Travellers and first-time pilots want aerial photos and video without carrying a case. They need a small GPS camera quadcopter that folds by hand into a jacket pocket or day bag, holds its position by itself, and sends its picture to a phone. It is flown outdoors in dry weather and light wind, from 0 to 40 °C, and lands on grass, gravel and tables. Knocks and clumsy landings are normal, so an owner must be able to change a damaged rotor blade with a small screwdriver.

This is a cheap product, and cost matters in every piece. In many countries, staying under 250 g spares the owner most of the paperwork, so mass matters as much as cost.

The battery comes out without tools and charges from an ordinary 5 V USB adapter through a Micro-B lead.

The maker is a consumer-electronics firm with its own assembly lines and toolroom. Its regular suppliers cover plastics, composites, sheet metal, machining, castings, fasteners, springs, circuit boards, painting and catalogue drives.

| Target | Value |
|---|---|
| Yearly volume | 60,000 |
| Take-off mass | under 250 g; goal 230 g |
| Folded size, rotor blades not counted | within 180 x 100 x 75 mm |
| Supply and hover power | 7.4 V, 31 W |
| Flight time | 18 min |
| Lift at full power | 1.6 N per rotor |
| Camera view | level to straight down |
| Push at the rotor to fold an arm | at most 4 N |
| Video range in the open | 250 m |
| Battery change | by hand, no tools |

---

## What 250 g asks of the rotors

At the mass limit each rotor carries 2.45 N / 4 = 0.61 N in hover. Full power gives 1.6 N, or 2.6 times the weight in all.

Rotor size settles the battery. A 135 mm rotor sweeps 0.0143 m², so ideal hover power is about 10 W for all four. The 31 W budget then asks for one third overall efficiency, which is reasonable at this size. A 100 mm rotor would be easier to fold, but at equal efficiency it needs 31 x 135/100 = 42 W. Eighteen minutes of that is 12.6 Wh.

Two 1,500 mAh lithium polymer cells hold 7.4 x 1.5 = 11.1 Wh, so I take the 135 mm rotor. At 4 A per motor the pack gives 16 A, against 22.5 A at its 15 C rating.

A bought 2,400 rpm/V brushless outrunner gives 4 mN m per ampere. The blades need an estimated 15 mN m at 13,000 rpm, or 3.8 A. Brushed motors with gears would cost less, but they add brush wear and a gear mesh at every rotor.

## Four arms that fold past each other

The motors stand 190 mm apart in front, 209 mm behind and 152 mm fore and aft. Neighbouring rotors clear each other by about 17 mm.

| Layout | Result |
|---|---|
| Fixed arms | over 200 mm wide; fails the folded size |
| Inclined rear hinges | stow low, but need skewed seats and tooling |
| Four upright hinges on two levels | **chosen**; all seats face the mould's opening |

The front hinges sit 19.7 mm above the rear ones. The rear arms swing forward first, then the front arms swing back above them. The folded rear blades pass under the nose with about 0.5 mm to spare as drawn. Hinge play can use that up, so the gap must grow before release.

## Holding an arm open with no latch

A push-button latch adds pieces and leaves free play. A friction washer resists folding but does not press the arm home. I use a sprung face cam whose grooves lie 8° beyond each stop, so the cam rests on a flank and keeps pushing the arm against the body.

- The spring rate is about 17.4 N/mm. Compressed 1.83 mm it gives 32 N, and about 43 N at the crest.
- On a flank near 50° at 3.15 mm radius, 32 N gives about 0.1 N m of holding torque. The motor's reaction is 0.015 N m.
- With friction, folding takes about 0.22 N m, or 2.7 N at a front rotor.

Thrust acts across the detent's direction, so it cannot fold the arm. The worst moment in flight is 1.6 N x 87 mm = 139 N mm. If the 2 mm pin took all of it, bending stress would be 177 MPa, which hardened class 10.9 steel carries easily (yield 900 MPa). The plastic around the pin is the weaker part.

## Blades that give way

Each blade hangs on one shoulder screw and swings straight as it spins. It can yield to a knock, and one screw changes it. A blade of about 1.1 g pulls 66 N at 13,000 rpm (0.00112 kg x 1,361² x 0.0316 m). One or two raised dots on blade and arm show which belong together.

## Tilting the camera within narrow cheeks

A three-axis gimbal costs too much mass and money, so one axis tilts and shake is left to software. The servo is 15 mm long and a cheek only 6.9 mm wide, so it cannot sit on the tilt axis. It lies 14 mm behind. Two gears alone would need a pinion over 10 mm across in about 8 mm of height, so an idler bridges the gap.

The 25:15 ratio turns the servo 150° of its 180° for the full 90°. A torsion spring keeps the teeth on the same flanks.

## Current, heat and radio in one small body

The battery slides in from the tail. A tray above it carries the flight board, with the GPS and compass module ahead, away from the battery leads. Three contacts share each pole, 5.3 A each, interleaved so that their fields largely cancel at the compass.

The four motor drivers sit under the board and press through silicone pads on an aluminium channel. Air enters under the nose and leaves at the tail. The video radio has its own pad and plate in the belly, and its antennas hang in the front legs.

Three 0.9 mm leads run through each arm and cross the hinge in a trough above the cam spring. Slack inside the body takes up the folding movement.

## Making 60,000 a year

At this volume moulds pay for themselves, and a moulded arm includes its motor cup, lead channel and hinge. Machined or composite arms would need those added one by one.

| Pieces | Material | Process and what it asks |
|---|---|---|
| Shells, nose bezel, arms, covers, legs, tray, camera and its bracket, battery case and button | ABS | injection moulded; mostly 1.0 to 1.35 mm walls, 1° draft, 3° at many shut-offs |
| Visor, light windows | PC | injection moulded |
| Blades | PA6-GF30 | injection moulded; full section so that it fills |
| Hinge cams, tilt sector and pinion | acetal | injection moulded |
| Idler | PA6 | injection moulded; unlike its partners |
| Hinge pins, blade screws | 23MnB4 | cold headed, hardened, plated; the blade screws get a dry locking patch |
| Hinge and tilt springs | spring steel | coiled |
| Washers; heat sink and plate | stainless 304; aluminium 5052 | stamped |
| Camera face | acrylic | laser cut |
| Pads, clamps, cell guard, latch cover | silicone, rubber, foam, PC, ABS | die cut |
| Flight, battery and light boards | FR4 | etched and reflowed |

Motors, servo, camera, GPS, video module, cells, connectors, E-clips and 54 small screws are bought.

## Building and opening it

1. Each arm is completed with motor, leads and cover, then its spring and cam, held by grease.
2. Visor, camera and hinge pins go into the lower shell; the arms drop over the pins and are clipped.
3. The video module and belly cover go on from below.
4. Tray, heat sink, GPS and flight board go in from above and are plugged up.
5. The top cover is screwed from below, the battery slides in, and the blades go on last.

Six screws free the top cover for service. The battery case is solvent-bonded and is replaced whole.

## Where it meets the brief, and where it doesn't

| Target | Verdict |
|---|---|
| 60,000 a year | not shown: the processes suit it, but mould cavities, cycle times and assembly hours must be worked out |
| Under 250 g, goal 230 g | **missed**: estimated 261 g with leads, paint and board components |
| Folded size | met: about 159 x 88 x 73 mm, within 180 x 100 x 75 mm |
| 7.4 V, 31 W | voltage met; power **missed** at 261 g: 31 x (261/250)^1.5 = 33 W |
| 18 min | to be tested: 33 W x 0.3 h = 9.9 Wh of 11.1, a thin reserve, and cells give less at 0 °C. If it falls short, mass or rotor losses must come down further |
| 1.6 N per rotor | to be tested on a thrust stand |
| Level to straight down | met in level hover: 0 to 90° from the airframe. Leaning nose down into wind it can't look level; the head's stop lug must be cut back to allow for that lean |
| Fold at 4 N | to be tested: 2.7 N calculated, depends on grease |
| 250 m video | to be tested |
| Battery by hand | no tools needed: finger latch and pull rib. The force that parts the connector isn't known and must suit a fingertip on the 3.4 mm rib |
| Blade change by the owner | met: one cross-recessed screw per blade. If it isn't locked, a blade can fly off, and liquid compound would have to be renewed by the owner, so each spare blade comes with a new screw that has a dry locking patch. A screw that has been taken out isn't used again |
| Position hold, light wind, knocks, 0 to 40 °C | to be tested |
| Landing on grass and gravel | to be tested: the belly clears a flat floor by about 13 mm, and the camera, when it looks straight down, by about 12 mm. With legs and rear feet 10 mm shorter it would be only 3 and 2 mm, and gravel stands higher than that. Stones and stalks can still reach a camera that looks down, so it must be level first. The rear feet end about 9 mm beside and 15 mm below the downward camera's lens, so its view is clear only to about 30° at each side; the bought module must be checked against that |
| 5 V USB charging | Micro-B socket and charger are in the pack, laid out for 1.8 A. Not shown for weaker adapters: the charger must lower its draw to suit them |
| Cheap product | not costed; pieces, moulds and assembly must be priced before release |

The mass has to come down before launch: the shells, arms and battery case must lose over 11 g, which also brings hover back to 31 W if the assumed one third efficiency is confirmed. How thin their walls can go must be worked out and drop-tested, as it costs strength in a knock, and a complete first article must be weighed, as the 261 g is an estimate. Thinner walls alone won't reach the goal: it takes 31 g, over a third of the roughly 80 g that these pieces weigh, so lighter bought parts must be found too. Parked blades also reach some 45 mm behind the folded legs and 25 mm out at each side.

The hinges are the other weak spot. Bore play alone lets a rear blade tip rock 0.06/9.8 x 155 = 0.95 mm, and about 1.5 mm is expected in all. A rear knuckle may yield from about 13 N at the blade tip. The pin's knurl strains its ABS seat, and creep under the cam spring may weaken the front detents. A clumsy landing can exceed 13 N, about five times the weight, so the rear knuckle needs thicker walls or a tougher plastic, and the pin a gentler press fit. First articles must then settle these points.

The model below still has the heavier walls, the 0.5 mm blade gap, the weak rear knuckles, the tight pin fit and the camera stop just above level. It can't be released until they are changed.

design.py (build123d, millimetres) builds the pieces and their assembly, and ends with product, the parts list, where each made piece names the folder of its shop programs. Its other words: bodies: what moves as one, the first standing still; joins: how the copies of a body hold; joints: a tree, each at 0 in the pose drawn; stops: copies that meet at the end of a range; couples: gears, screws, belts and cables; followers: pushed along until they touch; springs: their two ends; cables: drawn only; order: each copy with the way it comes from, and how far; show: about six seconds of the product at work; limbs: a latch, tab or flap that bends as part of its piece; yearly: how many are made in a year; spec: the ratings, loads, sizes and flows of such a product; drives: what moves each axis; tools: tool points with their payload; balances: it walks, flies, swims or balances. Part 1 of 4:

FILE: design.py
"""Mini: a folding GPS camera quadcopter."""

import functools
import math

from build123d import *

# The airframe is laid out level, nose toward -y and its left side toward +x; STANCE then sets it on its four feet.
# A plan is a list of corners (x, y) or (x, y, radius), counter-clockwise.

SIDES = (1, -1)
WALL, SKIN = 1.1, 1.2  # of the small mouldings and the roof, of the body
DRAFT, SHUT_OFF = 1.0, 3.0  # of the walls, and of a window's edges where the mould's halves shut on each other
COVE, RIB_ROOT = 0.6, 0.3  # radii of the inside corners between walls and at the roots of ribs
PLAY, CLOSE_PLAY = 0.2, 0.06  # between mouldings, in the pivots of arms and camera
NOSE_UP = 4.5

# Thread-forming screws for plastics
BODY_SCREW, BODY_SCREW_LENGTH, BODY_PILOT, BODY_CLEAR, BODY_WELL, BODY_BOSS = 1.7, 5, 1.35, 1.9, 3.7, 3.7
SMALL_SCREW, SMALL_SCREW_LENGTH, SMALL_PILOT, SMALL_CLEAR, SMALL_WELL, SMALL_BOSS = 1.4, 4, 1.1, 1.6, 3.0, 3.1

# Body
BELLY_Z, CHIN_Z, SHOULDER_Z = 18.7, 40.4, 39.2
FLOOR_Z, CHIN_WALL = BELLY_Z + SKIN, 1.25
SEAM_NOSE, SEAM_WAIST, SEAM_TAIL = 48, 35, 32.2
WAIST_X, WAIST_FRONT, WAIST_BACK = 22.1, -20, 19.3
NOSE_PLAN = [(0, -92.6, 90), (17, -91.1, 3), (30.6, -76.5, 3), (33.3, -54, 60), (34.8, -28.5, 3), (21.8, WAIST_FRONT, 2)]
COVER_PLAN = [*NOSE_PLAN, (21.7, 28.4, 3), (16.8, 37, 5), (16.8, 58, 1.5)]
SHOULDER_PLAN = [(20, WAIST_BACK), (35.5, 23.2, 3), (35.5, 41.8, 8), (25.8, 54.6, 18), (14, 60, 24)]
BELLY_FRONT, BELLY_HALF, BELLY_R = -46, 20, 3.5
CROWN, CREASE_R = 0.9, 6  # the creases are rounded on the inside
ROOF_ROWS = [  # y, x and z of the crease, fall outside it
    (-97, 15.6, 52.1, 0.18), (-79, 16.4, 56.2, 0.25), (-62, 16.9, 58.9, 0.35), (-45, 17.1, 60.5, 0.43), (-28, 17.1, 61.0, 0.46), (-8, 16.8, 60.7, 0.46), (14, 16.2, 59.5, 0.46), (38, 15.3, 57.1, 0.46), (62, 14.4, 53.4, 0.46)]
TAIL_TOP, TAIL_FOOT = (45, 56.2), (58.5, SHOULDER_Z)  # y, z
EDGE_R, SHOULDER_BLEND = 0.8, 1.6
FACE_TOP, FACE_LEAN = 52.1, 0.33  # the nose's face falls back under this height
CHIN_PROFILE = [(16.3, 45), (22.4, CHIN_Z), (36, 45.1)]  # x, z of the nose's underside at its front
MOUTH = [(16.7, 46.4, 2), (22.5, 42.0, 1.5), (28.8, 44.3, 1.5), (29.0, 51.6, 1.5), (17, FACE_TOP, 2), (0, 53, 90)]  # x, z
BEZEL_WIDTH, BEZEL_DEPTH = 1.15, 1.7
GATE_X, GATE_POCKET, GATE_LIP = 22.8, 3, 0.6  # the bezel's gate mark lies in a pocket of the mouth's sill, this wide and this far behind the face
EYE_RIM = [(18.4, 47.9), (22.8, 43.9), (27.5, 45.5), (27.5, 50.0), (18.4, 50.3)]  # x, z of a corner recess
EYE_FLOOR = [(22.0, 47.2), (23.2, 46.0), (26.3, 46.6), (26.3, 49.2), (22.0, 49.4)]
EYE_DEPTH = 4.0
VISOR_SCREW_X, VISOR_SCREW_Z, VISOR_SEAT_Y = 9, 49.4, -83.7
COVER_SCREWS = [(22, -68.5, SEAM_NOSE, CHIN_Z), (26.5, -53.5, SEAM_NOSE, CHIN_Z), (24.2, 46, SEAM_TAIL, BELLY_Z)]  # x, y, seam, underside
VENT_WIDTH, VENT_XS, INLET_YS, OUTLET_YS = 1.8, range(-12, 13, 4), (-75, -64), (47, 52)  # air enters under the nose, passes the motor drivers and leaves at the tail
ARCH_HALF, ARCH_TOP, ARCH_R = 10, 50.5, 2.5  # the air's way through the cover's frame
FENCE_X, FENCE_YS, FENCE_TOP = 19.5, (26.3, 31.8), 36.4  # keeps the rear leads' slack out of the battery's way

# Fold hinges: each knuckle turns on a sleeve of its full height, round a pin that is pressed into the shell and steadied by the cover.
# A sprung face cam lies in the knuckle; washer and clip take the spring's force
KNUCKLE_R, KNUCKLE_H = 5.5, 9.8
PIN_D, PIN_LENGTH, PIN_DEPTH, PIN_HEAD, PIN_KNURL = 2, 16, 2.6, (3.6, 0.8), (2.2, 2.2)  # head and knurl: diameter, length
PIN_SOCKET = 2.2  # in the cover (ISO 273 fine): it takes up the scatter between the two shells, so that all four pins go in
WASHER_D, WASHER_T = 8, 0.4
CLIP_GROOVE, CLIP_D, CLIP_T, CLIP_ROOM = (1.5, 0.5), 4, 0.4, 1.1  # DIN 6799
CAM_R, CAM_FLAT, CAM_H, CAM_HORN = 4.2, 3.2, 1, 2
TOOTH_FROM, TOOTH_TO, CAM_RISE, CAM_RAMP, CAM_LAND = 2.3, 4, 1.2, 18, 12  # radii and height of a tooth; its flank and land in degrees
CAM_LEAD = 8  # each groove lies beyond its stop; key, pin and stop use up 2 degrees, so the cam stays on a flank and holds the arm against the stop
CAM_LIFT = CAM_RISE * CAM_LEAD / CAM_RAMP
CAM_Z = CAM_LIFT - PLAY
POCKET_H, TROUGH_Z, HUB_D, SLEEVE_D = 6.6, 7.6, 4.2, 4
FRONT_WEBS, FRONT_WEB_T = (0, 55, 110), 1.3  # angles and thickness of the webs that tie a front knuckle's hub to its rim
SPRING_OUTER, SPRING_WIRE, SPRING_COILS, SPRING_FREE = 6.2, 0.85, 2, 7.1  # 32 to 43 N: 0.1 N m on the stop and 0.22 N m to fold, greased
SPRING_FITTED = POCKET_H - CAM_Z - CAM_H

# Arms: x runs outward from the hinge, z up from the knuckle's underside
FRONT_HINGE, FRONT_ANGLE, FRONT_LENGTH, FRONT_FOLD = (24.2, -33, 41.9), -28.5, 83, 118.5
FRONT_Y, FRONT_WIDTH, FRONT_HEIGHT = -4, 11, 12.3
FRONT_STEP, FRONT_SKEW, FRONT_RAMP = 24, 23, 2.6  # the cover's step down to the neck: place, slant, length
FRONT_SCREWS = (17, 63)
REAR_HINGE, REAR_ANGLE, REAR_LENGTH, REAR_FOLD = (30, 31.5, 22.2), 31, 87, -119
REAR_WIDTH, REAR_DROP = 10.2, 4.1
REAR_STEP, REAR_SKEW, REAR_RAMP, REAR_LEAN = 16.8, 23, 1.8, 0.9  # the step from neck down to beam: place, slant, length above and below
REAR_NECK_SCREW, REAR_ARM_SCREW = (11.4, 1.3), (64, 1.1)
PLUG_WAY, WINDOW_Y, WINDOW_FROM, WINDOW_TO, WINDOW_SILL = 5.3, -1.1, 4.2, 6.5, 6.8  # the motor's plug (4.2 x 2.8 end on) passes a rear arm's cup and knuckle
STOP_WALL, STOP_LUG, STOP_GAP = 1.6, 5.4, 0.05
ARM_WALL, ARM_EDGE = 1.35, 0.6
CUP_R, CUP_H, CUP_BORE, CUP_BLEND, SEAT_Z = 11.1, 11.8, 19.6, 2, 3.2
LEAD_D, LEAD_WAY, LEAD_Z, CLAMP_X = 0.9, 4.2, SEAT_Z + 1.5, 31  # the leads run between a rib of the arm and one of its cover
CLAMP_PAD, CLAMP_Y, CLAMP_Z, CLAMP_SQUEEZE = (4, 3, 2), -1.5, LEAD_Z + 1.4, 0.65  # foam that grips the light's soldered leads
STUB_FROM, STUB_TO, STUB_WIDTH, STUB_Y, STUB_TOP, STUB_FALL = 9, 16.8, 11, 0.6, 10.3, 14
LEG_LENGTH, LEG_LEAN, FOOT_SIZE, TENON_H = 50.2, 3.5, (6, 8.5), 4
PAD_SIZE, PAD_T = (4.8, 7.4), 0.8
LIGHT_X, LIGHT_LENGTH, LIGHT_H, LIGHT_UNDER = 46, 13.6, 4, 3
LED_BOARD = (19, 6, 1)
ANTENNA, ANTENNA_TOP, COAX_D, COAX_WAY = (4, 24, 0.6), 1, 0.8, 2.2  # a video antenna hangs in each leg
DOTS, DOT_D, DOT_H, DOT_PITCH, DOT_FROM_MOTOR, DOT_FROM_PIVOT = {"A": 1, "B": 2}, 1.2, 0.3, 2.2, 15.5, 7

# Motors and blades
BELL_D, BELL_FOOT, BELL_TOP, BELL_PLATE = 18.8, 4, 13, 3
MOTOR_PCD, MOTOR_SCREW_ANGLES, MOTOR_BASE_H = 11, (0, 120, 240), 3
SHAFT_D, BEARING_D, BEARING_H, BEARING_ZS = 2, 5, 2, (1.6, 7.4)  # MR52
PIVOT_R, ROOT_D, ROOT_H, ROOT_PARTING = 5.6, 6.3, 5.1, 3.3
BLADE_HEAD, BLADE_SHOULDER, BLADE_THREAD = (4.4, 1.1), (3.3, 4.2), (2, 2.9)  # diameter, length
BLADE_PLAY, THREAD_RELIEF = 0.2, 0.6
BLADE_ROWS = [  # x from the pivot, y and z of the leading edge, y and z of the trailing edge, thickness
    (2, 2.0, 4.1, -2.1, 2.6, 1.5), (8, 4.4, 4.9, -5.2, 1.8, 1.4), (14, 6.3, 5.1, -7.4, 0.6, 1.3), (20, 6.7, 5.0, -8.9, 0.2, 1.2), (26, 6.6, 4.8, -9.5, 0.3, 1.2), (32, 6.2, 4.4, -9.4, 0.6, 1.1),
    (38, 5.7, 4.1, -9.0, 1.1, 1.1), (44, 5.2, 3.8, -8.2, 1.6, 1.0), (50, 4.7, 3.5, -7.0, 2.1, 1.0), (56, 4.0, 3.4, -5.0, 2.6, 0.9), (62, 3.2, 3.4, -1.8, 3.1, 0.9)]
BLADE_CAMBER, BLADE_EDGE = 0.04, 0.25
BLADE_SHARES, BLADE_FULLNESS = (0, 0.03, 0.1, 0.3, 0.6, 0.8, 0.9, 1), (0, 0.5, 0.85, 1, 1, 0.95, 0.75, 0)  # along the chord; it tapers late, so that the mould fills
ROTORS = {  # angle of the bell, and each blade's swing from straight out
    "front left": (134, 84, 93), "front right": (38, 100, 103), "rear left": (46, 65, 64), "rear right": (122, -62, -65)}

# Camera: x, y, z from the tilt axis
TILT_AT, TILT_RANGE, HEAD_DIP = (0, -69.3, 22.7), 90, 2
HEAD_WIDTH, HEAD_HEIGHT, HEAD_FLAT, HEAD_FRONT = 21.4, 15.2, 8.6, -18.1
FACE_RIM, FACE_T, LENS_D = 1.0, 0.8, 7.2
CHEEK_R, CHEEK_IN, CHEEK_OUT, CHEEK_EDGE = 8.7, 11.1, 18, 0.5
BRACKET_BACK, BRACKET_FRONT, BRACKET_HALF = 20.6, 8.3, 5.1
HEAD_STOP = (3, 8, 5)  # width, y and z of the lug that meets the bracket just above level
CHEEK_SCREW = (14.6, -5.7)
BRACKET_SCREW, MOUNT_X, MOUNT_Y = (-7.6, 16.8), 8.2, 14
TRUNNION_D, TRUNNION_FLAT, CABLE_TRUNNION_D, CABLE_TRUNNION_END, CABLE_BORE = 4, 1.5, 5, -14.8, 3
COIL_WIRE, COIL_R, COIL_PITCH, COIL_TURNS, COIL_X = 0.3, 2.9, 0.35, 4.72, -12.6  # a torsion spring on that trunnion
COIL_LEG, COIL_TAIL, COIL_HOOK, COIL_WOUND = 9, 0.7, 0.5, 220  # 3.6 mN m level, 2.1 looking down: the gears always lie on the same flanks
HEAD_SCREW_Y = -3.4
MODULE, PINION_TEETH, SECTOR_TEETH, GEAR_FROM, GEAR_TO, GEAR_HUB, AXLE_D = 0.4, 15, 25, 12.6, 15.4, 1.2, 1.8
IDLER_Y = MODULE * (SECTOR_TEETH + PINION_TEETH) / 2
SERVO_Y = IDLER_Y + MODULE * PINION_TEETH
SERVO_BOX = ((-4.4, 10.6), (SERVO_Y - 4, SERVO_Y + 4), (-3.9, 12.1))
SENSOR_Y, SENSOR_BOARD = -8.6, (13, 11, 1)

# Battery
PACK_FRONT, PACK_BACK, PACK_HALF, RIDGE_HALF = -27, 60, 18.5, 14
PACK_FOOT, PACK_SEAM, PACK_TOP, RIDGE_TOP, PACK_WALL = FLOOR_Z + 0.1, 35.7, 36.7, 44, 1.0
PACK_LEAD_IN, NOSE_DROP, GRIP_YS = 1.5, 0.6, (56, 57.4, 58.8)
CELL_SIZE, CELL_Y, CELL_GUARD = (34, 67, 7), 8.5, (24, 66, 0.5)
LATCH_ROOT, LATCH_TIP, LATCH_HALF, LATCH_BARB, LATCH_BEND, LATCH_ROOM = 43, 56, 7, 0.85, 5, 1.3
PULL_HALF, PULL_T, PULL_H = 4.2, 1.4, 3.4  # the finger that presses the latch hooks this rib and draws the pack
LATCH_COVER = (17.4, 16, 1)
PACK_BOARD, PACK_BOARD_Z, PACK_BOARD_SCREWS = (25, 84.6, 0.8), 38.6, [(side * 10.5, 50.5) for side in SIDES]
PACK_Y = (PACK_FRONT + PACK_BACK) / 2
PORT_Z = PACK_BOARD_Z + PACK_BOARD[2]
USB_X, BUTTON_X, BUTTON_HALF, BUTTON_SUNK, BUTTON_TRAVEL = -5.5, 6.5, 3.4, 0.3, 0.25
CONTACT_POLES = ("minus", "thermistor", "plus", "plus", "minus", "plus", "minus", "key")  # both poles have the same centre, so their fields cancel at the compass
CONTACT_XS = [2.5 * (k - (len(CONTACT_POLES) - 1) / 2) for k in range(len(CONTACT_POLES))]
CONTACT_HALF, HEADER_DEPTH, HEADER_PIN_Y, CONTACT_TIPS, SOCKET_PIN_Y = 10.6, 2.6, PACK_FRONT - 1.6, PACK_FRONT + 5.6, PACK_FRONT + 7

# Boards and their tray
TRAY_Z, TRAY_FRONT, TRAY_BACK, TRAY_HALF = 45.5, -72, 26.2, 17.5
TRAY_SCREWS = [(15, -58, TRAY_Z), (22.5, 24, 35)]
TRAY_LEG_X = 20.3  # outside of each leg at its ear
FLIGHT_BOARD, FLIGHT_Y, FLIGHT_Z = (34, 60, 1), -5, 49.2
FLIGHT_SCREWS = [(13.5, -21), (13.5, 21.5)]
GPS_Y, GPS_Z, GPS_SIZE, GPS_HOLES = -58, 48.7, 25, 10.3
PLUG_PITCH, MOTOR_PITCH, PLUG_H = 1.25, 2, 5.2
CONNECTORS = {  # ways, pitch, amperes
    "Motor": (3, MOTOR_PITCH, 3.9), "Light": (2, PLUG_PITCH, 1), "Servo": (3, PLUG_PITCH, 1), "Video": (4, PLUG_PITCH, 1), "GPS": (6, PLUG_PITCH, 1)}
PLUGS = {  # kind, x, y
    "front left motor": ("Motor", 9.8, -14.5), "front right motor": ("Motor", -9.8, -14.5), "rear left motor": ("Motor", 9.8, 15), "rear right motor": ("Motor", -9.8, 15),
    "left light": ("Light", 13.2, 0.25), "right light": ("Light", -13.2, 0.25), "servo": ("Servo", 0, -18.5), "gps": ("GPS", -6.3, -32.1), "video": ("Video", 6.3, -32.1)}
DRIVER, DRIVER_REACH = (5, 7, 1), 5.9  # under the board, this far from its motor's socket
SINK_YS, SINK_HALF, SINK_T, SINK_FIN, SINK_R, SINK_HOLE = (-25, 14), 18.4, 0.4, 7, 0.6, 4
TAIL_ROOM = 1.5  # round the solder tails of the motor sockets, which reach through the sink
THERMAL_PAD, VIDEO_PAD = (5, 7, 1.5), (14, 12, 1)
BELLY_COVER_PLAN, BELLY_COVER_Z = [(15.4, -43, 4), (15.4, 30, 4)], 12.4
BELLY_SCREWS = [(10.5, -38.5), (10.5, 25.5)]
REAR_FOOT = (11.2, 10)
VIDEO_BOARD, VIDEO_CAN, VIDEO_Y, VIDEO_Z = (24, 34, 0.8), (20, 17, 1.6), -16, 16.2  # shield can and ports face down
VIDEO_SCREWS, VIDEO_RESTS = ([(side * 9.5, y) for side in SIDES] for y in (-31, -1.5))
HEAT_PLATE, HEAT_PLATE_Y, FLOW_HOLE = (26.4, 56, 0.3), -6, 12.4
FLOW_Y, FLOW_Z, FLOW_SIZE = 12, 13.7, (8, 8, 3.6)
GPS_PORT = (-4.5, 10.8, 3)
VIDEO_PORTS = {"camera": (-3.1, -16), "flight board": (3.1, -16), "flow camera": (0, 16)}
ANTENNA_PORT = (7.1, -11)
LIGHT_PITCH, LIGHT_PAD_Y = 1.27, 1.2
CELL_LEADS, CELL_LEAD_Y = {"minus": -7.5, "upper middle": -2.5, "lower middle": 2.5, "plus": 7.5}, 46.5


# ---------------------------------------------------------------- features shared by the mouldings

def tan(degrees):
    return math.tan(math.radians(degrees))


def both_sides(half):
    """A whole plan from its half on +x."""
    return [*half, *[(-c[0], *c[1:]) for c in reversed(half) if c[0]]]


def rectangle(x0, x1, y0, y1, r=0):
    return [(x0, y0, r), (x1, y0, r), (x1, y1, r), (x0, y1, r)]


def inside(plan, inset):
    """The plan moved inward."""
    moved = []
    for before, corner, after in zip([plan[-1], *plan], plan, [*plan[1:], plan[0]]):
        a, b = (Vector(corner[:2]) - Vector(before[:2])).normalized(), (Vector(after[:2]) - Vector(corner[:2])).normalized()
        at = Vector(corner[:2]) + Vector(-a.Y - b.Y, a.X + b.X) * (inset / (1 + a.dot(b)))
        r = corner[2] if len(corner) > 2 else 0
        moved.append((at.X, at.Y, r and max(r - math.copysign(inset, a.cross(b).Z), 0.3)))
    return moved


def outline(plan, inset=0.0, z=0.0):
    """The face within a plan, its corners rounded."""
    plan, edges, ends = inside(plan, inset), [], []
    for before, corner, after in zip([plan[-1], *plan], plan, [*plan[1:], plan[0]]):
        at, r = Vector(*corner[:2], z), corner[2]
        a, b = (Vector(*before[:2], z) - at).normalized(), (Vector(*after[:2], z) - at).normalized()
        half = math.radians(a.get_angle(b)) / 2
        ends.append((at + a * (r / math.tan(half)), at + (a + b).normalized() * (r / math.sin(half) - r), at + b * (r / math.tan(half)), r) if r else (at, at, at, 0))
    for (start, middle, end, r), following in zip(ends, [*ends[1:], ends[0]]):
        if r:
            edges.append(Edge.make_three_point_arc(start, middle, end))
        edges.append(Edge.make_line(end, following[0]))
    return Face(Wire(edges))


def block(plan, root, tip, inset=0.0, draft=DRAFT, mode=Mode.ADD, on=Plane.XY):
    """A plan raised from the height root to the height tip, narrowing toward the tip by its draft."""
    if draft < 0:
        root, tip, inset, draft = tip, root, inset + abs(tip - root) * tan(draft), -draft
    face, toward = on * outline(plan, inset, root), on.z_dir * math.copysign(1, tip - root)
    face = face if face.normal_at().dot(toward) > 0 else -face
    extrude(face, abs(tip - root), taper=draft, mode=mode)


def coved(plan, mouth, floor, inset=0.0, draft=DRAFT):
    """The room within a plan, narrowing from its mouth to its floor, with a cove round the floor."""
    with BuildPart() as room:
        block(plan, mouth, floor, inset, draft)
        fillet(room.edges().group_by(Axis.Z)[0 if floor < mouth else -1], COVE)
    return room.part


def pierce(windows, root, tip):
    """Windows through a wall, square to the plan."""
    with BuildPart() as punches:
        for window in windows:
            block(window, root, tip, draft=0)
    add(punches.part, mode=Mode.SUBTRACT)


def corners(part, least=35):
    """The edges at which a solid's faces turn by more than least degrees."""
    beside = {}
    for face in part.faces():
        for edge in face.edges():
            beside.setdefault(edge, []).append(face.normal_at(edge @ 0.5))
    return ShapeList(edge for edge, normals in beside.items() if normals[0].get_angle(normals[-1]) > least)


def flared(plan, root, tip, inset=0.0, mode=Mode.ADD):
    """A block that has the plan at its tip, and widens toward its root as a shut-off asks."""
    block(plan, root, tip, inset - abs(tip - root) * tan(SHUT_OFF), SHUT_OFF, mode)


def post(x, y, root, tip, d, draft=DRAFT, mode=Mode.ADD, on=Plane.XY):
    """A round boss or cored hole, d across at its tip."""
    h, axis = abs(tip - root), Plane(on.from_local_coords((x, y, root)), z_dir=on.z_dir * math.copysign(1, tip - root))
    add(Solid.make_cone(d / 2 + h * tan(draft), d / 2, h, axis) if draft else Solid.make_cylinder(d / 2, h, axis), mode=mode)


def hole(x, y, mouth, bottom, d, on=Plane.XY):
    post(x, y, mouth, bottom, d, 0, Mode.SUBTRACT, on)


def rib(a, b, root, tip, t=1.0, mode=Mode.ADD):
    """A wall from a to b in plan, t thick at its tip."""
    a, b = Vector(a), Vector(b)
    across = Vector(0, 0, 1).cross(b - a).normalized() * (t / 2)
    block([(p.X, p.Y) for p in (a - across, b - across, b + across, a + across)], root, tip, -abs(tip - root) * tan(0.6), 0.6, mode)


def round_root(part):
    """Rounds the corners that the last feature makes with the walls."""
    fillet(part.edges(Select.NEW), RIB_ROOT)


def hand_dots(hand, first, step):
    """A row of raised dots from the point first of a surface."""
    for k in range(DOTS[hand]):
        x, y, z = first + step * k
        post(x, y, z - 0.3, z + DOT_H, DOT_D, 10)


def sided(plan, side):
    """A plan on +x, or its mirror image."""
    return plan if side > 0 else [(-c[0], *c[1:]) for c in reversed(plan)]


def along_arm(hinge, angle, u, v=0.0):
    """Where a point of a left arm lies in the body's plan."""
    p = Vector(u, v).rotate(Axis.Z, angle)
    return hinge[0] + p.X, hinge[1] + p.Y


def mirrored(part, about=Plane.XZ):
    with BuildPart() as other:
        add(part)
        mirror(about=about, mode=Mode.REPLACE)
    return other.part


FRONTAL = Plane.XZ  # plans in (x, z); heights run toward the nose
LATERAL = Plane.YZ  # plans in (y, z); heights run along x
TAIL = Plane((0, *TAIL_TOP), z_dir=(0, TAIL_TOP[1] - TAIL_FOOT[1], TAIL_FOOT[0] - TAIL_TOP[0]))


# ---------------------------------------------------------------- body

@functools.cache
def roof(drop):
    """All that lies under the roof: a crowned spine between two creases, and a facet falling away on each side."""
    sections = []
    for y, x, z, fall in ROOF_ROWS:
        z -= drop
        with BuildSketch(FRONTAL.offset(-y)) as section:
            with BuildLine():
                Polyline((x, z), (40, z - (40 - x) * fall), (40, 20), (-40, 20), (-40, z - (40 - x) * fall), (-x, z))
                ThreePointArc((-x, z), (0, z + CROWN), (x, z))
            make_face()
            if drop:
                fillet(section.vertices().group_by(Axis.Y)[-1], CREASE_R)
        sections.append(section.sketch.face())
    return Solid.make_loft([s.outer_wire() for s in sections])


def face_y(x, z):
    """The nose's face at a corner facet."""
    (x0, y0, _), (x1, y1, _) = NOSE_PLAN[1:3]
    return y0 + (abs(x) - x0) * (y1 - y0) / (x1 - x0) + (FACE_TOP - z) * FACE_LEAN


@functools.cache
def behind_face(depth):
    """All that lies more than depth behind the nose's leaning face."""
    def plan(z):
        back = depth + (FACE_TOP - z) * FACE_LEAN
        return both_sides([*[(x, y + back, r) for x, y, r in NOSE_PLAN[:2]], (45, face_y(45, z) + depth), (45, 80)])
    with BuildPart() as room:
        loft([outline(plan(z), 0, z) for z in (10, 70)], ruled=True)
    return room.part


@functools.cache
def upper_body(inset):
    """The top cover as one solid, or the room inside it."""
    with BuildPart() as body:
        block(both_sides(COVER_PLAN), 30, 64, inset + (30 - SEAM_NOSE) * tan(1.3), 1.3)
        add(roof(inset * WALL / SKIN), mode=Mode.INTERSECT)
        split(bisect_by=TAIL.offset(-inset), keep=Keep.BOTTOM)
        if not inset:
            walls = [f for f in body.faces() if abs(f.normal_at().Z) < 0.1]
            fillet([e for f in walls for e in f.edges() if e.bounding_box().min.Z > 45 and e.bounding_box().size.Z < 7 and abs(e.center().X) > ROOF_ROWS[0][1] + 0.4], EDGE_R)
        else:
            fillet([e for e in corners(body.part) if e.center().Z > SHOULDER_Z - 1], COVE)
        add(shoulders(inset))
        if not inset:
            add(shoulder_blend())
    return body.part


def shoulder_blend():
    """The cove between each shoulder's top and the spine's wall."""
    with BuildPart() as blend:
        block(both_sides(COVER_PLAN), 30, SHOULDER_Z + 3, (30 - SEAM_NOSE) * tan(1.3), 1.3)
        block(rectangle(-45, 45, -100, 70), 30, SHOULDER_Z, draft=0)
        fillet(blend.edges(Select.NEW).group_by(Axis.Z)[-1], SHOULDER_BLEND)
        block(both_sides(SHOULDER_PLAN), SHOULDER_Z - 0.5, SHOULDER_Z + 3, EDGE_R + 0.2, 20, Mode.INTERSECT)
        split(bisect_by=TAIL, keep=Keep.BOTTOM)
    return blend.part


def shoulders(inset):
    with BuildPart() as part:
        block(both_sides(SHOULDER_PLAN), 29, SHOULDER_Z - inset, inset + (29 - SEAM_TAIL) * tan(1.3), 1.3)
        fillet(part.edges().group_by(Axis.Z)[-1], COVE if inset else EDGE_R)
    return part.part


def front_slot():
    """The gap that a front arm sweeps; its first side is the stop of the open arm."""
    face = FRONT_Y - FRONT_WIDTH / 2 - STOP_GAP
    return [along_arm(FRONT_HINGE, FRONT_ANGLE, 4, face), along_arm(FRONT_HINGE, FRONT_ANGLE, 40, face), (50, WAIST_FRONT + 2), (22.65, WAIST_FRONT + 2), (22.65, -36)]


def rear_slot():
    """The gap that a rear arm sweeps; its third side is the stop of the open arm."""
    face = REAR_WIDTH / 2 + STOP_GAP
    return [(23.4, 16), (50, 16), along_arm(REAR_HINGE, REAR_ANGLE, 25, face), along_arm(REAR_HINGE, REAR_ANGLE, 0, face), (23.4, 32)]


def pack_opening():
    """The battery's way out through the tail, in (x, z)."""
    x, top = PACK_HALF + 0.3, RIDGE_HALF + 0.3
    return both_sides([(x, FLOOR_Z + 0.05), (x + (SEAM_TAIL - FLOOR_Z) * tan(SHUT_OFF), SEAM_TAIL), (x, PACK_TOP + 0.2),
                       (top + (RIDGE_TOP + 0.1 - PACK_TOP) * tan(SHUT_OFF), PACK_TOP + 0.2), (top, RIDGE_TOP + 0.3, 1)])


def vents(y0, y1):
    return [rectangle(x - VENT_WIDTH / 2, x + VENT_WIDTH / 2, y0, y1, 0.6) for x in VENT_XS]


def seam_line():
    """The seam between top cover and lower shell, in (y, z)."""
    return [(-130, SEAM_NOSE), (WAIST_FRONT + 2.6, SEAM_NOSE), (WAIST_FRONT + 3.6, SEAM_WAIST), (WAIST_BACK - 4, SEAM_WAIST), (WAIST_BACK - 1, SEAM_TAIL), (100, SEAM_TAIL)]


@functools.cache
def under_cover():
    """All that lies under the top cover's rim."""
    with BuildPart() as air:
        block([(100, 0), *reversed(seam_line()), (-130, 0)], -70, 70, draft=0, on=LATERAL)
        for side in SIDES:
            flared(sided(front_slot(), side), SEAM_NOSE - 1, FRONT_HINGE[2] + KNUCKLE_H + PLAY, STOP_GAP)
        block(both_sides(MOUTH), 72, 110, draft=0, on=FRONTAL)
        block(pack_opening(), -50, -70, draft=0, on=FRONTAL)
        mouth = [(PACK_BACK - 3.6, PACK_TOP - 1), (PACK_BACK + 1, PACK_TOP - 1), (PACK_BACK + 1, PACK_TOP + 1.6), (PACK_BACK - 3.6, PACK_TOP + 0.1)]
        block(mouth, -PACK_HALF - 0.25, PACK_HALF + 0.25, draft=0, on=LATERAL)  # lead-in for the battery
        add(before_face())
    return air.part


def before_face():
    with BuildPart() as air:
        flared(rectangle(-40, 40, -110, -66), 30, FACE_TOP - 0.6)
        add(behind_face(0), mode=Mode.SUBTRACT)
    return air.part


@functools.cache
def make_top_cover():
    with BuildPart() as bosses:
        x, y = REAR_HINGE[0], REAR_HINGE[1] + 1.2
        rib((-x, y), (x, y), 60, SHOULDER_Z - 3.5, WALL)  # a frame over the battery ties the two shoulders
        arch = both_sides([(ARCH_HALF + (ARCH_TOP - RIDGE_TOP) * tan(SHUT_OFF), RIDGE_TOP), (ARCH_HALF, ARCH_TOP, ARCH_R)])
        for opening in (pack_opening(), arch):
            block(opening, 2 - y, -2 - y, draft=0, mode=Mode.SUBTRACT, on=FRONTAL)
        for side in SIDES:
            for end in (COVER_SCREWS[2][:2], along_arm(REAR_HINGE, REAR_ANGLE, STOP_LUG, REAR_WIDTH / 2 + 3), (36, REAR_HINGE[1])):  # brace the rear pin's boss
                rib((side * REAR_HINGE[0], REAR_HINGE[1]), (side * end[0], end[1]), SHOULDER_Z, REAR_HINGE[2] + KNUCKLE_H + CLIP_ROOM, 1.4)
            for x, y, seam, _ in COVER_SCREWS:  # each boss is cored to the wall
                post(side * x, y, 62, seam, BODY_BOSS)
                post(side * x, y, seam + 10, seam - 0.5, BODY_PILOT + 0.05, -0.6, Mode.SUBTRACT)
            for x, y, z in (FRONT_HINGE, REAR_HINGE):
                post(side * x, y, 62, z + KNUCKLE_H + CLIP_ROOM, HUB_D + 0.2)
                post(side * x, y, z + KNUCKLE_H + 10, z + KNUCKLE_H - 0.5, PIN_D - 0.4, -0.6, Mode.SUBTRACT)
            rib((side * 21.95, -26.5), (side * 21.95, WAIST_FRONT + 0.4), 62, SEAM_NOSE - 1, 1.4)
            rib(*[(side * x, face_y(x, SEAM_NOSE) + 0.7) for x in (27, 31)], 62, SEAM_NOSE - 1, 1.4)  # backs the leaning corner
    with BuildPart() as room:
        add(upper_body(SKIN))
        add(bosses.part, mode=Mode.SUBTRACT)
        fillet([e for e in room.edges(Select.NEW) if e.center().Y > WAIST_BACK], RIB_ROOT)  # the roots of the frame and the braces
    with BuildPart() as cover:
        add(upper_body(0))
        add(room.part, mode=Mode.SUBTRACT)
        add(under_cover(), mode=Mode.SUBTRACT)
        for side in SIDES:
            for x, y, z in (FRONT_HINGE, REAR_HINGE):
                hole(side * x, y, z, z - PIN_DEPTH + PIN_LENGTH + 0.4, PIN_SOCKET)
                post(side * x, y, z + KNUCKLE_H + CLIP_ROOM - 0.1, z + KNUCKLE_H + CLIP_ROOM + 0.4, PIN_SOCKET - CLOSE_PLAY, 40, Mode.SUBTRACT)
            # A lug behind the rear stop takes the pin's load back into it, and locates the cover
            a, b = (along_arm(REAR_HINGE, REAR_ANGLE, STOP_LUG, REAR_WIDTH / 2 + STOP_WALL + v) for v in (0.5, 4.5))
            rib((side * a[0], a[1]), (side * b[0], b[1]), SHOULDER_Z - SKIN + 0.2, SEAM_TAIL - 2, 1.8)
        pierce(vents(*OUTLET_YS), RIDGE_TOP, TAIL_TOP[1])
    return cover.part


def chin(lift):
    """All that lies over the nose's underside, which is arched over the camera and runs out flat toward the belly."""
    def section(y, arch):
        low = [(x, CHIN_Z + (z - CHIN_Z) * arch + lift) for x, z in CHIN_PROFILE]
        return FRONTAL * outline(both_sides([*low, (36, 60)]), 0, -y)
    with BuildPart() as room:
        loft([section(-100, 1), section(-76, 1), section(-60, 0), section(-10, 0)], ruled=True)
    return room.part


@functools.cache
def lower_body(inset):
    """The lower shell as one solid, or the room inside it."""
    with BuildPart() as nose:
        block(both_sides([*NOSE_PLAN[:-1], (20, WAIST_FRONT + 1.2)]), 54, 38, inset + (SEAM_NOSE - 54) * tan(5), 5)
        add(chin(inset * CHIN_WALL / SKIN), mode=Mode.INTERSECT)
        add(behind_face(inset * 1.5), mode=Mode.INTERSECT)
        if inset:
            fillet([e for e in corners(nose.part, 45) if e.bounding_box().max.Z < SEAM_NOSE], COVE)
    with BuildPart() as tail:
        block(both_sides(SHOULDER_PLAN), 37, BELLY_Z + inset, inset + (SEAM_TAIL - 37) * tan(3), 3)
    with BuildPart() as body:
        levels = [(BELLY_Z + inset, BELLY_HALF + inset / 8, 0), (SEAM_WAIST - 0.5, WAIST_X, 0.3), (52, WAIST_X + 0.25, 0.6)]
        loft([outline(both_sides([(x, BELLY_FRONT - flare, BELLY_R), (x, 40)]), inset, z) for z, x, flare in levels], ruled=True)
        add(tail.part)
        fillet(body.faces().sort_by(Axis.Z)[0].edges(), COVE if inset else EDGE_R)
        add(nose.part)
        if not inset:  # where the nose overhangs the belly
            fillet([e for e in body.edges(Select.NEW) if abs(e.center().Z - CHIN_Z) < 0.1], COVE)
    return body.part


@functools.cache
def over_shell():
    """All that lies over the lower shell's rim and the sill of its tail."""
    with BuildPart() as air:
        block([*seam_line(), (100, 80), (-130, 80)], -70, 70, draft=0, on=LATERAL)
        block(pack_opening(), -50, -70, draft=0, on=FRONTAL)
    return air.part


@functools.cache
def shell_notches():
    """The gaps in the lower shell's walls for the four arms and the visor."""
    with BuildPart() as air:
        for side in SIDES:
            block(sided(front_slot(), side), 52, FRONT_HINGE[2] - PLAY, -0.18)
            block(sided(rear_slot(), side), 40, REAR_HINGE[2] - 0.8, -0.3)
        block(both_sides(MOUTH), 72, 110, draft=0, on=FRONTAL)
    return air.part


def gate_pocket():
    """In the sill under the bezel's lowest corner; a lip hides it."""
    front = [(x, face_y(x, MOUTH[1][1]) + GATE_LIP) for x in (GATE_X - GATE_POCKET / 2, GATE_X + GATE_POCKET / 2)]
    with BuildPart() as pocket:
        block([*front, *[(x, y + BEZEL_DEPTH) for x, y in reversed(front)]], CHIN_Z, MOUTH[2][1], draft=0)
        add(chin(SKIN), mode=Mode.INTERSECT)
    return pocket.part


def cam_teeth(room=0.0):
    """Two teeth with helical flanks, which bear along their whole length; with room, their grooves."""
    def section(r):
        tip, root = (r * tan(CAM_LAND / 2 + CAM_RAMP * rise / CAM_RISE) for rise in (0, CAM_RISE + 0.1))
        return LATERAL * outline([(-tip, -CAM_RISE), (tip, -CAM_RISE), (root, 0.1), (-root, 0.1)], 0, r)
    with BuildPart() as teeth:
        loft([section(TOOTH_FROM - 0.5), section(TOOTH_TO + 0.5)], ruled=True)
        mirror(about=Plane.YZ)
        post(0, 0, -2, 1, 2 * (TOOTH_TO + room), 0, Mode.INTERSECT)
        hole(0, 0, -2, 1, 2 * (TOOTH_FROM - room))
    return teeth.part.rotate(Axis.Z, 90)


def braced_boss(at, ends, foot, seam):
    """The boss of a cover screw, with a rib to each of the ends."""
    with BuildPart() as boss:
        post(*at, foot, seam + 2, BODY_WELL + 1.9)
        for end in ends:
            rib(at, end, foot, seam + 1, SKIN)
    return boss.part

@functools.cache
def make_lower_shell():
    with BuildPart() as room:
        add(lower_body(SKIN))
        for side in SIDES:
            flip = lambda p: (side * p[0], p[1])
            x, y, seam, foot = COVER_SCREWS[0]
            add(braced_boss(flip((x, y)), [], foot, seam), mode=Mode.SUBTRACT)
            rib(flip((9, PACK_FRONT - 0.75)), flip((22, PACK_FRONT - 0.75)), BELLY_Z, FLOOR_Z + 6, mode=Mode.SUBTRACT)  # the battery's stop
            round_root(room)
            post(*flip(FRONT_HINGE), BELLY_Z, FRONT_HINGE[2] - PLAY, 2 * TOOTH_TO + 1.8, 0.6, Mode.SUBTRACT)
            rib(flip((21.95, -26.8)), flip((21.95, WAIST_FRONT + 1)), 30, SEAM_NOSE + 1, 1.4, Mode.SUBTRACT)
            # The open arms' stops, each braced to the cover's screw behind it
            stops = ((FRONT_HINGE, FRONT_ANGLE, FRONT_Y - (FRONT_WIDTH + STOP_WALL) / 2 - STOP_GAP, (8, 24), 8.8, COVER_SCREWS[1]), (REAR_HINGE, REAR_ANGLE, (REAR_WIDTH + STOP_WALL) / 2 + STOP_GAP, (2.4, 14), 3.1, COVER_SCREWS[2]))
            for hinge, angle, v, u, brace, (x, y, seam, foot) in stops:
                add(braced_boss(flip((x, y)), [flip(along_arm(hinge, angle, brace, v)), flip((x + 9, y + math.copysign(3, y)))], foot, seam), mode=Mode.SUBTRACT)
                round_root(room)
                rib(flip(along_arm(hinge, angle, u[0], v)), flip(along_arm(hinge, angle, u[1], v)), foot, seam + 1, STOP_WALL, Mode.SUBTRACT)
            for y in (-14, 0, 14):  # battery guides
                rib(flip((PACK_HALF + 0.45, y)), flip((24, y)), BELLY_Z, SEAM_WAIST + 1, WALL, Mode.SUBTRACT)
    with BuildPart() as shell:
        add(lower_body(0))
        add(room.part, mode=Mode.SUBTRACT)
        add(over_shell(), mode=Mode.SUBTRACT)
        add(shell_notches(), mode=Mode.SUBTRACT)
        add(gate_pocket(), mode=Mode.SUBTRACT)
        for side in SIDES:
            flip = lambda p: (side * p[0], p[1])
            # Hinge seats, with a groove for the open and one for the folded arm
            post(*flip(FRONT_HINGE), CHIN_Z + 0.5, FRONT_HINGE[2] - PIN_DEPTH, 2 * TOOTH_TO + 1.6)
            post(*flip(REAR_HINGE), FLOOR_Z - 0.3, REAR_HINGE[2] - PLAY, 2 * TOOTH_TO + 1.6)
            for (x, y, z), angle, fold in ((FRONT_HINGE, FRONT_ANGLE, FRONT_FOLD), (REAR_HINGE, REAR_ANGLE, REAR_FOLD)):
                lead = math.copysign(CAM_LEAD, fold)
                with Locations(*[Location((side * x, y, z - PLAY), (0, 0, side * a)) for a in (angle - lead, angle + fold + lead)]):
                    add(cam_teeth(0.15), mode=Mode.SUBTRACT)
                hole(side * x, y, z, z - PIN_DEPTH - 0.5, PIN_KNURL[0] - 0.09)
            post(*flip(REAR_HINGE), BELLY_Z - 0.5, REAR_HINGE[2] - PIN_DEPTH, PIN_HEAD[0] + 0.4, mode=Mode.SUBTRACT)
            # Posts of the board tray; a rib beside each rear one stops the folded rear arm
            for (x, y, z), foot in zip(TRAY_SCREWS, (CHIN_Z + 0.5, FLOOR_Z - 0.3)):
                post(side * x, y, foot, z, BODY_BOSS, 0.6)
                hole(side * x, y, z, z - 5.2, BODY_PILOT)
            rib(flip((23.4, 23.4)), flip((along_arm(REAR_HINGE, REAR_ANGLE + REAR_FOLD, 8, -REAR_WIDTH / 2)[0] - 0.1, 23.4)), FLOOR_Z - 0.3, REAR_HINGE[2] + 4, 1.2)
            rib(flip((FENCE_X, FENCE_YS[0])), flip((FENCE_X, FENCE_YS[1])), FLOOR_Z - 0.3, FENCE_TOP, SKIN)
            rib(flip((FENCE_X, FENCE_YS[0] + 0.5)), flip(TRAY_SCREWS[1]), FLOOR_Z - 0.3, TRAY_SCREWS[1][2] - 5.4)
            for x, y, seam, foot in COVER_SCREWS:
                post(side * x, y, foot - 1, seam - WALL, BODY_WELL, 0.6, Mode.SUBTRACT)
                hole(side * x, y, foot, seam + 1, BODY_CLEAR)
            # Forks for the visor's screws
            x, z, slot = side * VISOR_SCREW_X, VISOR_SCREW_Z, SMALL_CLEAR / 2
            block(rectangle(x - 2.6, x + 2.6, VISOR_SEAT_Y - 0.05, VISOR_SEAT_Y + 1.15), CHIN_PROFILE[0][1] + 0.5, z + 1.8, draft=0.6)
            block([(x - slot, z - slot, 0.7), (x + slot, z - slot, 0.7), (x + slot, z + 3), (x - slot, z + 3)], -VISOR_SEAT_Y + 1, -VISOR_SEAT_Y - 2, draft=0, mode=Mode.SUBTRACT, on=FRONTAL)
            hole(side * MOUNT_X, TILT_AT[1] + MOUNT_Y, CHIN_Z - 1, CHIN_Z + 2, BODY_CLEAR)
            for x, y in BELLY_SCREWS:
                post(side * x, y, BELLY_Z + 0.3, BELLY_COVER_Z + 2.5, BODY_BOSS)
                hole(side * x, y, BELLY_COVER_Z, FLOOR_Z + 1, BODY_PILOT)
        for x, y in VIDEO_SCREWS + VIDEO_RESTS:
            post(x, y, BELLY_Z + 0.3, VIDEO_Z + VIDEO_BOARD[2], SMALL_BOSS if (x, y) in VIDEO_SCREWS else 2)
        for x, y in VIDEO_SCREWS:
            post(x, y, FLOOR_Z - 0.3, FLOOR_Z + 1.2, SMALL_BOSS)
            hole(x, y, VIDEO_Z, FLOOR_Z + 2, SMALL_PILOT)
        # Seat of the downward camera
        half, top = FLOW_SIZE[0] / 2 + 0.1, FLOW_Z + FLOW_SIZE[2]
        seat = rectangle(-half, half, FLOW_Y - half, FLOW_Y + half)
        block(seat, BELLY_Z + 0.3, top - 1, -1)
        block(seat, top - 1, top, draft=0, mode=Mode.SUBTRACT)
        block(seat, top, BELLY_Z, 0.8, mode=Mode.SUBTRACT)
        for plan, z in shell_windows():
            block(plan, z - 0.5, z + 2, draft=0, mode=Mode.SUBTRACT)
        pierce(vents(*INLET_YS), CHIN_Z, SEAM_NOSE)
    return shell.part


def shell_windows():
    """Ways for the camera's leads and the video leads, the window that the battery's latch drops into, and the notch for its rib."""
    y = TILT_AT[1] + MOUNT_Y
    return [(rectangle(-4.5, 4.5, y - 3, y + 3, 1.5), CHIN_Z), (rectangle(-7.8, 7.8, -41.5, -34, 1), BELLY_Z),
            (rectangle(-LATCH_HALF - 1.5, LATCH_HALF + 1.5, LATCH_ROOT + 2, LATCH_TIP + 0.3, 1), BELLY_Z), (rectangle(-PULL_HALF - 0.5, PULL_HALF + 0.5, LATCH_TIP, PACK_BACK + 1), BELLY_Z)]


def nose_slab(inset, front, back):
    """The mouth's outline, between two depths behind the nose's face."""
    with BuildPart() as slab:
        block(both_sides(MOUTH), 60, 100, inset, 0, on=FRONTAL)
        add(behind_face(front), mode=Mode.INTERSECT)
        add(behind_face(back), mode=Mode.SUBTRACT)
    return slab.part


@functools.cache
def make_nose_bezel():
    with BuildPart() as bezel:
        add(nose_slab(PLAY / 2, 0.1, BEZEL_DEPTH))
        block(both_sides(MOUTH), 60, 100, PLAY / 2 + BEZEL_WIDTH, 0, Mode.SUBTRACT, FRONTAL)
    return bezel.part


def eye(side, grow, front, back, mode):
    """A corner recess of the visor, or with grow the bulge behind it."""
    def rim(plan, depth):
        return Face(Wire.make_polygon([(side * x, face_y(x, z) + depth, z) for x, z, _ in inside(plan, -grow)]))
    loft([rim(EYE_RIM, front), rim(EYE_FLOOR, back)], ruled=True, mode=mode)


@functools.cache
def make_visor():
    with BuildPart() as visor:
        add(nose_slab(PLAY + BEZEL_WIDTH, 0.6, BEZEL_DEPTH + 0.4))
        add(nose_slab(PLAY, BEZEL_DEPTH, BEZEL_DEPTH + 1.5))
        for side in SIDES:
            eye(side, 0.9, BEZEL_DEPTH + 0.7, EYE_DEPTH + 1.7, Mode.ADD)
            eye(side, 0, 0.4, EYE_DEPTH, Mode.SUBTRACT)
            post(side * VISOR_SCREW_X, VISOR_SCREW_Z, -VISOR_SEAT_Y + 5, -VISOR_SEAT_Y + 0.02, SMALL_BOSS, on=FRONTAL)
            hole(side * VISOR_SCREW_X, VISOR_SCREW_Z, -VISOR_SEAT_Y, -VISOR_SEAT_Y + 4, SMALL_PILOT, FRONTAL)
    return visor.part


def belly_vents():
    return [rectangle(3 * k - 11.2, 3 * k - 9.8, y - 5.5, y + 5.5, 0.6) for k in range(8) for y in (VIDEO_Y - 11, VIDEO_Y + 2, VIDEO_Y + 15)]


@functools.cache
def make_belly_cover():
    """Tray under the video radio, with the two rear feet."""
    with BuildPart() as cover:
        block(both_sides(BELLY_COVER_PLAN), BELLY_Z, BELLY_COVER_Z, draft=6)
        fillet(cover.edges().group_by(Axis.Z)[0], 1.2)
        add(coved(both_sides(BELLY_COVER_PLAN), BELLY_Z, BELLY_COVER_Z + WALL, WALL, 6), mode=Mode.SUBTRACT)
        for side in SIDES:
            x, y = side * REAR_FOOT[0], REAR_FOOT[1]
            foot = rectangle(x - 2.9, x + 2.9, y - 4.5, y + 4.5, 1.8)
            block(foot, BELLY_COVER_Z + 0.5, rear_sole(side).position.Z - 1)
            for x, y in BELLY_SCREWS:
                post(side * x, y, BELLY_COVER_Z + 0.5, BELLY_COVER_Z + 2.5, BODY_WELL + 2)
                post(side * x, y, BELLY_COVER_Z, BELLY_COVER_Z + 1.5, BODY_WELL, mode=Mode.SUBTRACT)
                hole(side * x, y, BELLY_COVER_Z, BELLY_Z, BODY_CLEAR)
            block(foot, BELLY_COVER_Z + WALL + 0.1, rear_sole(side).position.Z + 1.6, WALL + 0.1, mode=Mode.SUBTRACT)
        split(bisect_by=Plane(rear_sole(1)))
        hole(0, FLOW_Y, BELLY_COVER_Z, BELLY_Z, 5.4)
        pierce(belly_vents(), BELLY_COVER_Z, BELLY_COVER_Z + WALL)
    return cover.part


def tray_windows():
    """For the leads and the battery's header, for air under the drivers' heat sink, and for air from the inlet."""
    return [rectangle(-CONTACT_HALF - 0.6, CONTACT_HALF + 0.6, -42.5, CONTACT_TIPS + 0.4, 1), rectangle(-12, 12, -17.5, -1.5, 2), rectangle(-12, 12, 1.5, 17.5, 2), rectangle(-MOUNT_X - 2.5, MOUNT_X + 2.5, GPS_Y - 7, GPS_Y + 7, 2)]


def tray_leg_x(z):
    """The legs lean inward, and the mould's halves shut along them."""
    return TRAY_LEG_X - (z - TRAY_SCREWS[1][2]) * tan(SHUT_OFF)


@functools.cache
def make_board_tray():
    """Roof of the battery tunnel; it carries the flight board and the GPS module"""
    top, (ear_x, ear_y, ear_z) = TRAY_Z + WALL, TRAY_SCREWS[1]
    with BuildPart() as tray:
        block(both_sides([(TRAY_HALF, TRAY_FRONT, 3), (TRAY_HALF, ear_y - 2.6), (tray_leg_x(TRAY_Z), ear_y - 2.6), (tray_leg_x(TRAY_Z), TRAY_BACK + 0.2)]), TRAY_Z, top, draft=0)
        for side in SIDES:
            rib((side * (RIDGE_HALF + 0.85), PACK_FRONT + 1), (side * (RIDGE_HALF + 0.85), TRAY_BACK - 1.5), TRAY_Z + 0.5, PACK_TOP + PLAY)  # holds the battery down
            leg = [(tray_leg_x(z) - t, z) for z, t in ((ear_z, SKIN), (ear_z, 0), (TRAY_Z, 0), (TRAY_Z, SKIN))]
            block(sided(leg, side), 2 - ear_y, -2 - ear_y, draft=0, on=FRONTAL)
            block(sided([(19.6, ear_y - 2), (ear_x + 2.1, ear_y - 2, 1.5), (ear_x + 2.1, ear_y + 2, 1.5), (19.6, ear_y + 2)], side), ear_z, ear_z + WALL, draft=0)
            for x, y, z in TRAY_SCREWS:
                hole(side * x, y, z, z + WALL, BODY_CLEAR)
            for x, y in FLIGHT_SCREWS:
                post(side * x, y, TRAY_Z + 0.5, FLIGHT_Z, BODY_BOSS)
                post(side * x, y, TRAY_Z + 0.5, TRAY_Z - 0.8, BODY_BOSS)
                post(side * x, y, FLIGHT_Z, TRAY_Z - 1, BODY_PILOT - 0.05, 0.6, Mode.SUBTRACT)
            for y in (GPS_Y - GPS_HOLES, GPS_Y + GPS_HOLES):
                post(side * GPS_HOLES, y, TRAY_Z + 0.5, GPS_Z, SMALL_BOSS)
                hole(side * GPS_HOLES, y, GPS_Z, TRAY_Z, SMALL_PILOT)
        for window in tray_windows():
            block(window, TRAY_Z, top, draft=0, mode=Mode.SUBTRACT)
    return tray.part


# ---------------------------------------------------------------- arms

def cam_plan(inset=0.0):
    """A disc with two flats, which key it to its knuckle."""
    with BuildSketch() as plan:
        Circle(CAM_R - inset)
        Rectangle(2 * (CAM_FLAT - inset), 3 * CAM_R, mode=Mode.INTERSECT)
    return plan.sketch.face()


def hollow_knuckle(mouth):
    """The pocket for cam and spring from below, round the pin's sleeve, and from above the trough that takes the leads past the pin; its rim is open between the angles of mouth."""
    loft([cam_plan(-room).moved(Pos(0, 0, z)) for room, z in ((0.3, 0), (0.07, 0.3), (0.01, POCKET_H))], ruled=True, mode=Mode.SUBTRACT)
    post(0, 0, POCKET_H + 0.2, 0, SLEEVE_D, 0.6)
    with BuildSketch(Plane.XY.offset(TROUGH_Z)) as trough:
        Circle(KNUCKLE_R - 1)
        Polygon((0, 0), *[Vector(KNUCKLE_R + 2, 0).rotate(Axis.Z, a) for a in (mouth[0], sum(mouth) / 2, mouth[1])], align=None)
        Circle(HUB_D / 2, mode=Mode.SUBTRACT)
    extrude(trough.sketch, KNUCKLE_H, dir=(0, 0, 1), mode=Mode.SUBTRACT)
    hole(0, 0, 0, KNUCKLE_H, PIN_D + CLOSE_PLAY)
    post(0, 0, 0, 0.4, PIN_D, 35, Mode.SUBTRACT)


def cup_room():
    with BuildPart() as room:
        post(0, 0, CUP_H + 2, WALL, CUP_BORE - 0.3)
        fillet(room.edges().sort_by(Axis.Z)[0], COVE)
    return room.part


def hollow_cup(x, y, z):
    """The motor's cup, with three seats whose screws are sunk from below, and cooling holes between them."""
    add(cup_room().moved(Pos(x, y, z)), mode=Mode.SUBTRACT)
    for angle in MOTOR_SCREW_ANGLES:
        seat, vent = Vector(x, y) + Vector(MOTOR_PCD / 2, 0).rotate(Axis.Z, angle), Vector(x, y) + Vector(6, 0).rotate(Axis.Z, angle + 60)
        post(seat.X, seat.Y, z + 0.5, z + SEAT_Z, BODY_WELL + 1.9)
        post(seat.X, seat.Y, z, z + SEAT_Z - 1.4, BODY_WELL, mode=Mode.SUBTRACT)
        hole(seat.X, seat.Y, z, z + SEAT_Z, 1.8)
        hole(vent.X, vent.Y, z, z + WALL + 0.1, 3)


def upright(part, x0, x1):
    """The upright edges between two places along an arm."""
    return [e for e in part.edges() if x0 < e.center().X < x1 and e.bounding_box().size.Z > 4 and e.bounding_box().size.X < 0.5]


def front_plan():
    front, back = FRONT_Y - FRONT_WIDTH / 2, FRONT_Y + FRONT_WIDTH / 2
    return [(-1.5, -4), (5, front, 3), (FRONT_LENGTH, front), (FRONT_LENGTH, back), (-1.5, back)]


def stub_plan():
    y = FRONT_Y + STUB_Y
    return rectangle(FRONT_LENGTH + STUB_FROM, FRONT_LENGTH + STUB_TO, y - STUB_WIDTH / 2, y + STUB_WIDTH / 2, 1)


@functools.cache
def under_front_cover(drop, reach=9.5):
    """All that lies drop or more under the top of a front arm's cover, which steps down on the slant to pass under the wing."""
    def section(y):
        step = FRONT_STEP + (y - FRONT_Y) * tan(FRONT_SKEW) + drop * 0.4
        end = FRONT_LENGTH - CUP_R - 2.5
        top = [(end + 20, FRONT_HEIGHT - 1.7), (end + 6, FRONT_HEIGHT - 1.7), (end, FRONT_HEIGHT), (step, FRONT_HEIGHT), (step - FRONT_RAMP, KNUCKLE_H), (-8, KNUCKLE_H)]
        return FRONTAL * outline([(-8, -12), (end + 20, -12), *[(x, z - drop) for x, z in top]], 0, -y)
    with BuildPart() as room:
        loft([section(FRONT_Y - reach), section(FRONT_Y + reach)], ruled=True)
    return room.part


def light_notch(inset=0.0):
    front = FRONT_Y - FRONT_WIDTH / 2
    return rectangle(LIGHT_X - LIGHT_LENGTH / 2 + inset, LIGHT_X + LIGHT_LENGTH / 2 - inset, front - 1, front + LIGHT_UNDER - inset)


def coax_way():
    """From the motor's cup into the leg's tenon."""
    return rectangle(FRONT_LENGTH + 8.3, FRONT_LENGTH + 12, FRONT_Y + 1.5, FRONT_Y + 1.5 + COAX_WAY)


def tenon_plans():
    """The leg's tenon at its root and at its tip."""
    (x0, y0, r), _, (x1, y1, _), _ = inside(stub_plan(), WALL + 0.04)
    return rectangle(x0, x1, y0, y1, r), rectangle(x0 + 0.08, x1 - 0.14, y0 + 0.12 + TENON_H * tan(LEG_LEAN), y1 - 0.06, r)


TENON_WALL, TENON_DRAFT = 0.95, 0.6
LED_Y = FRONT_Y - 0.3  # front face of the light's board
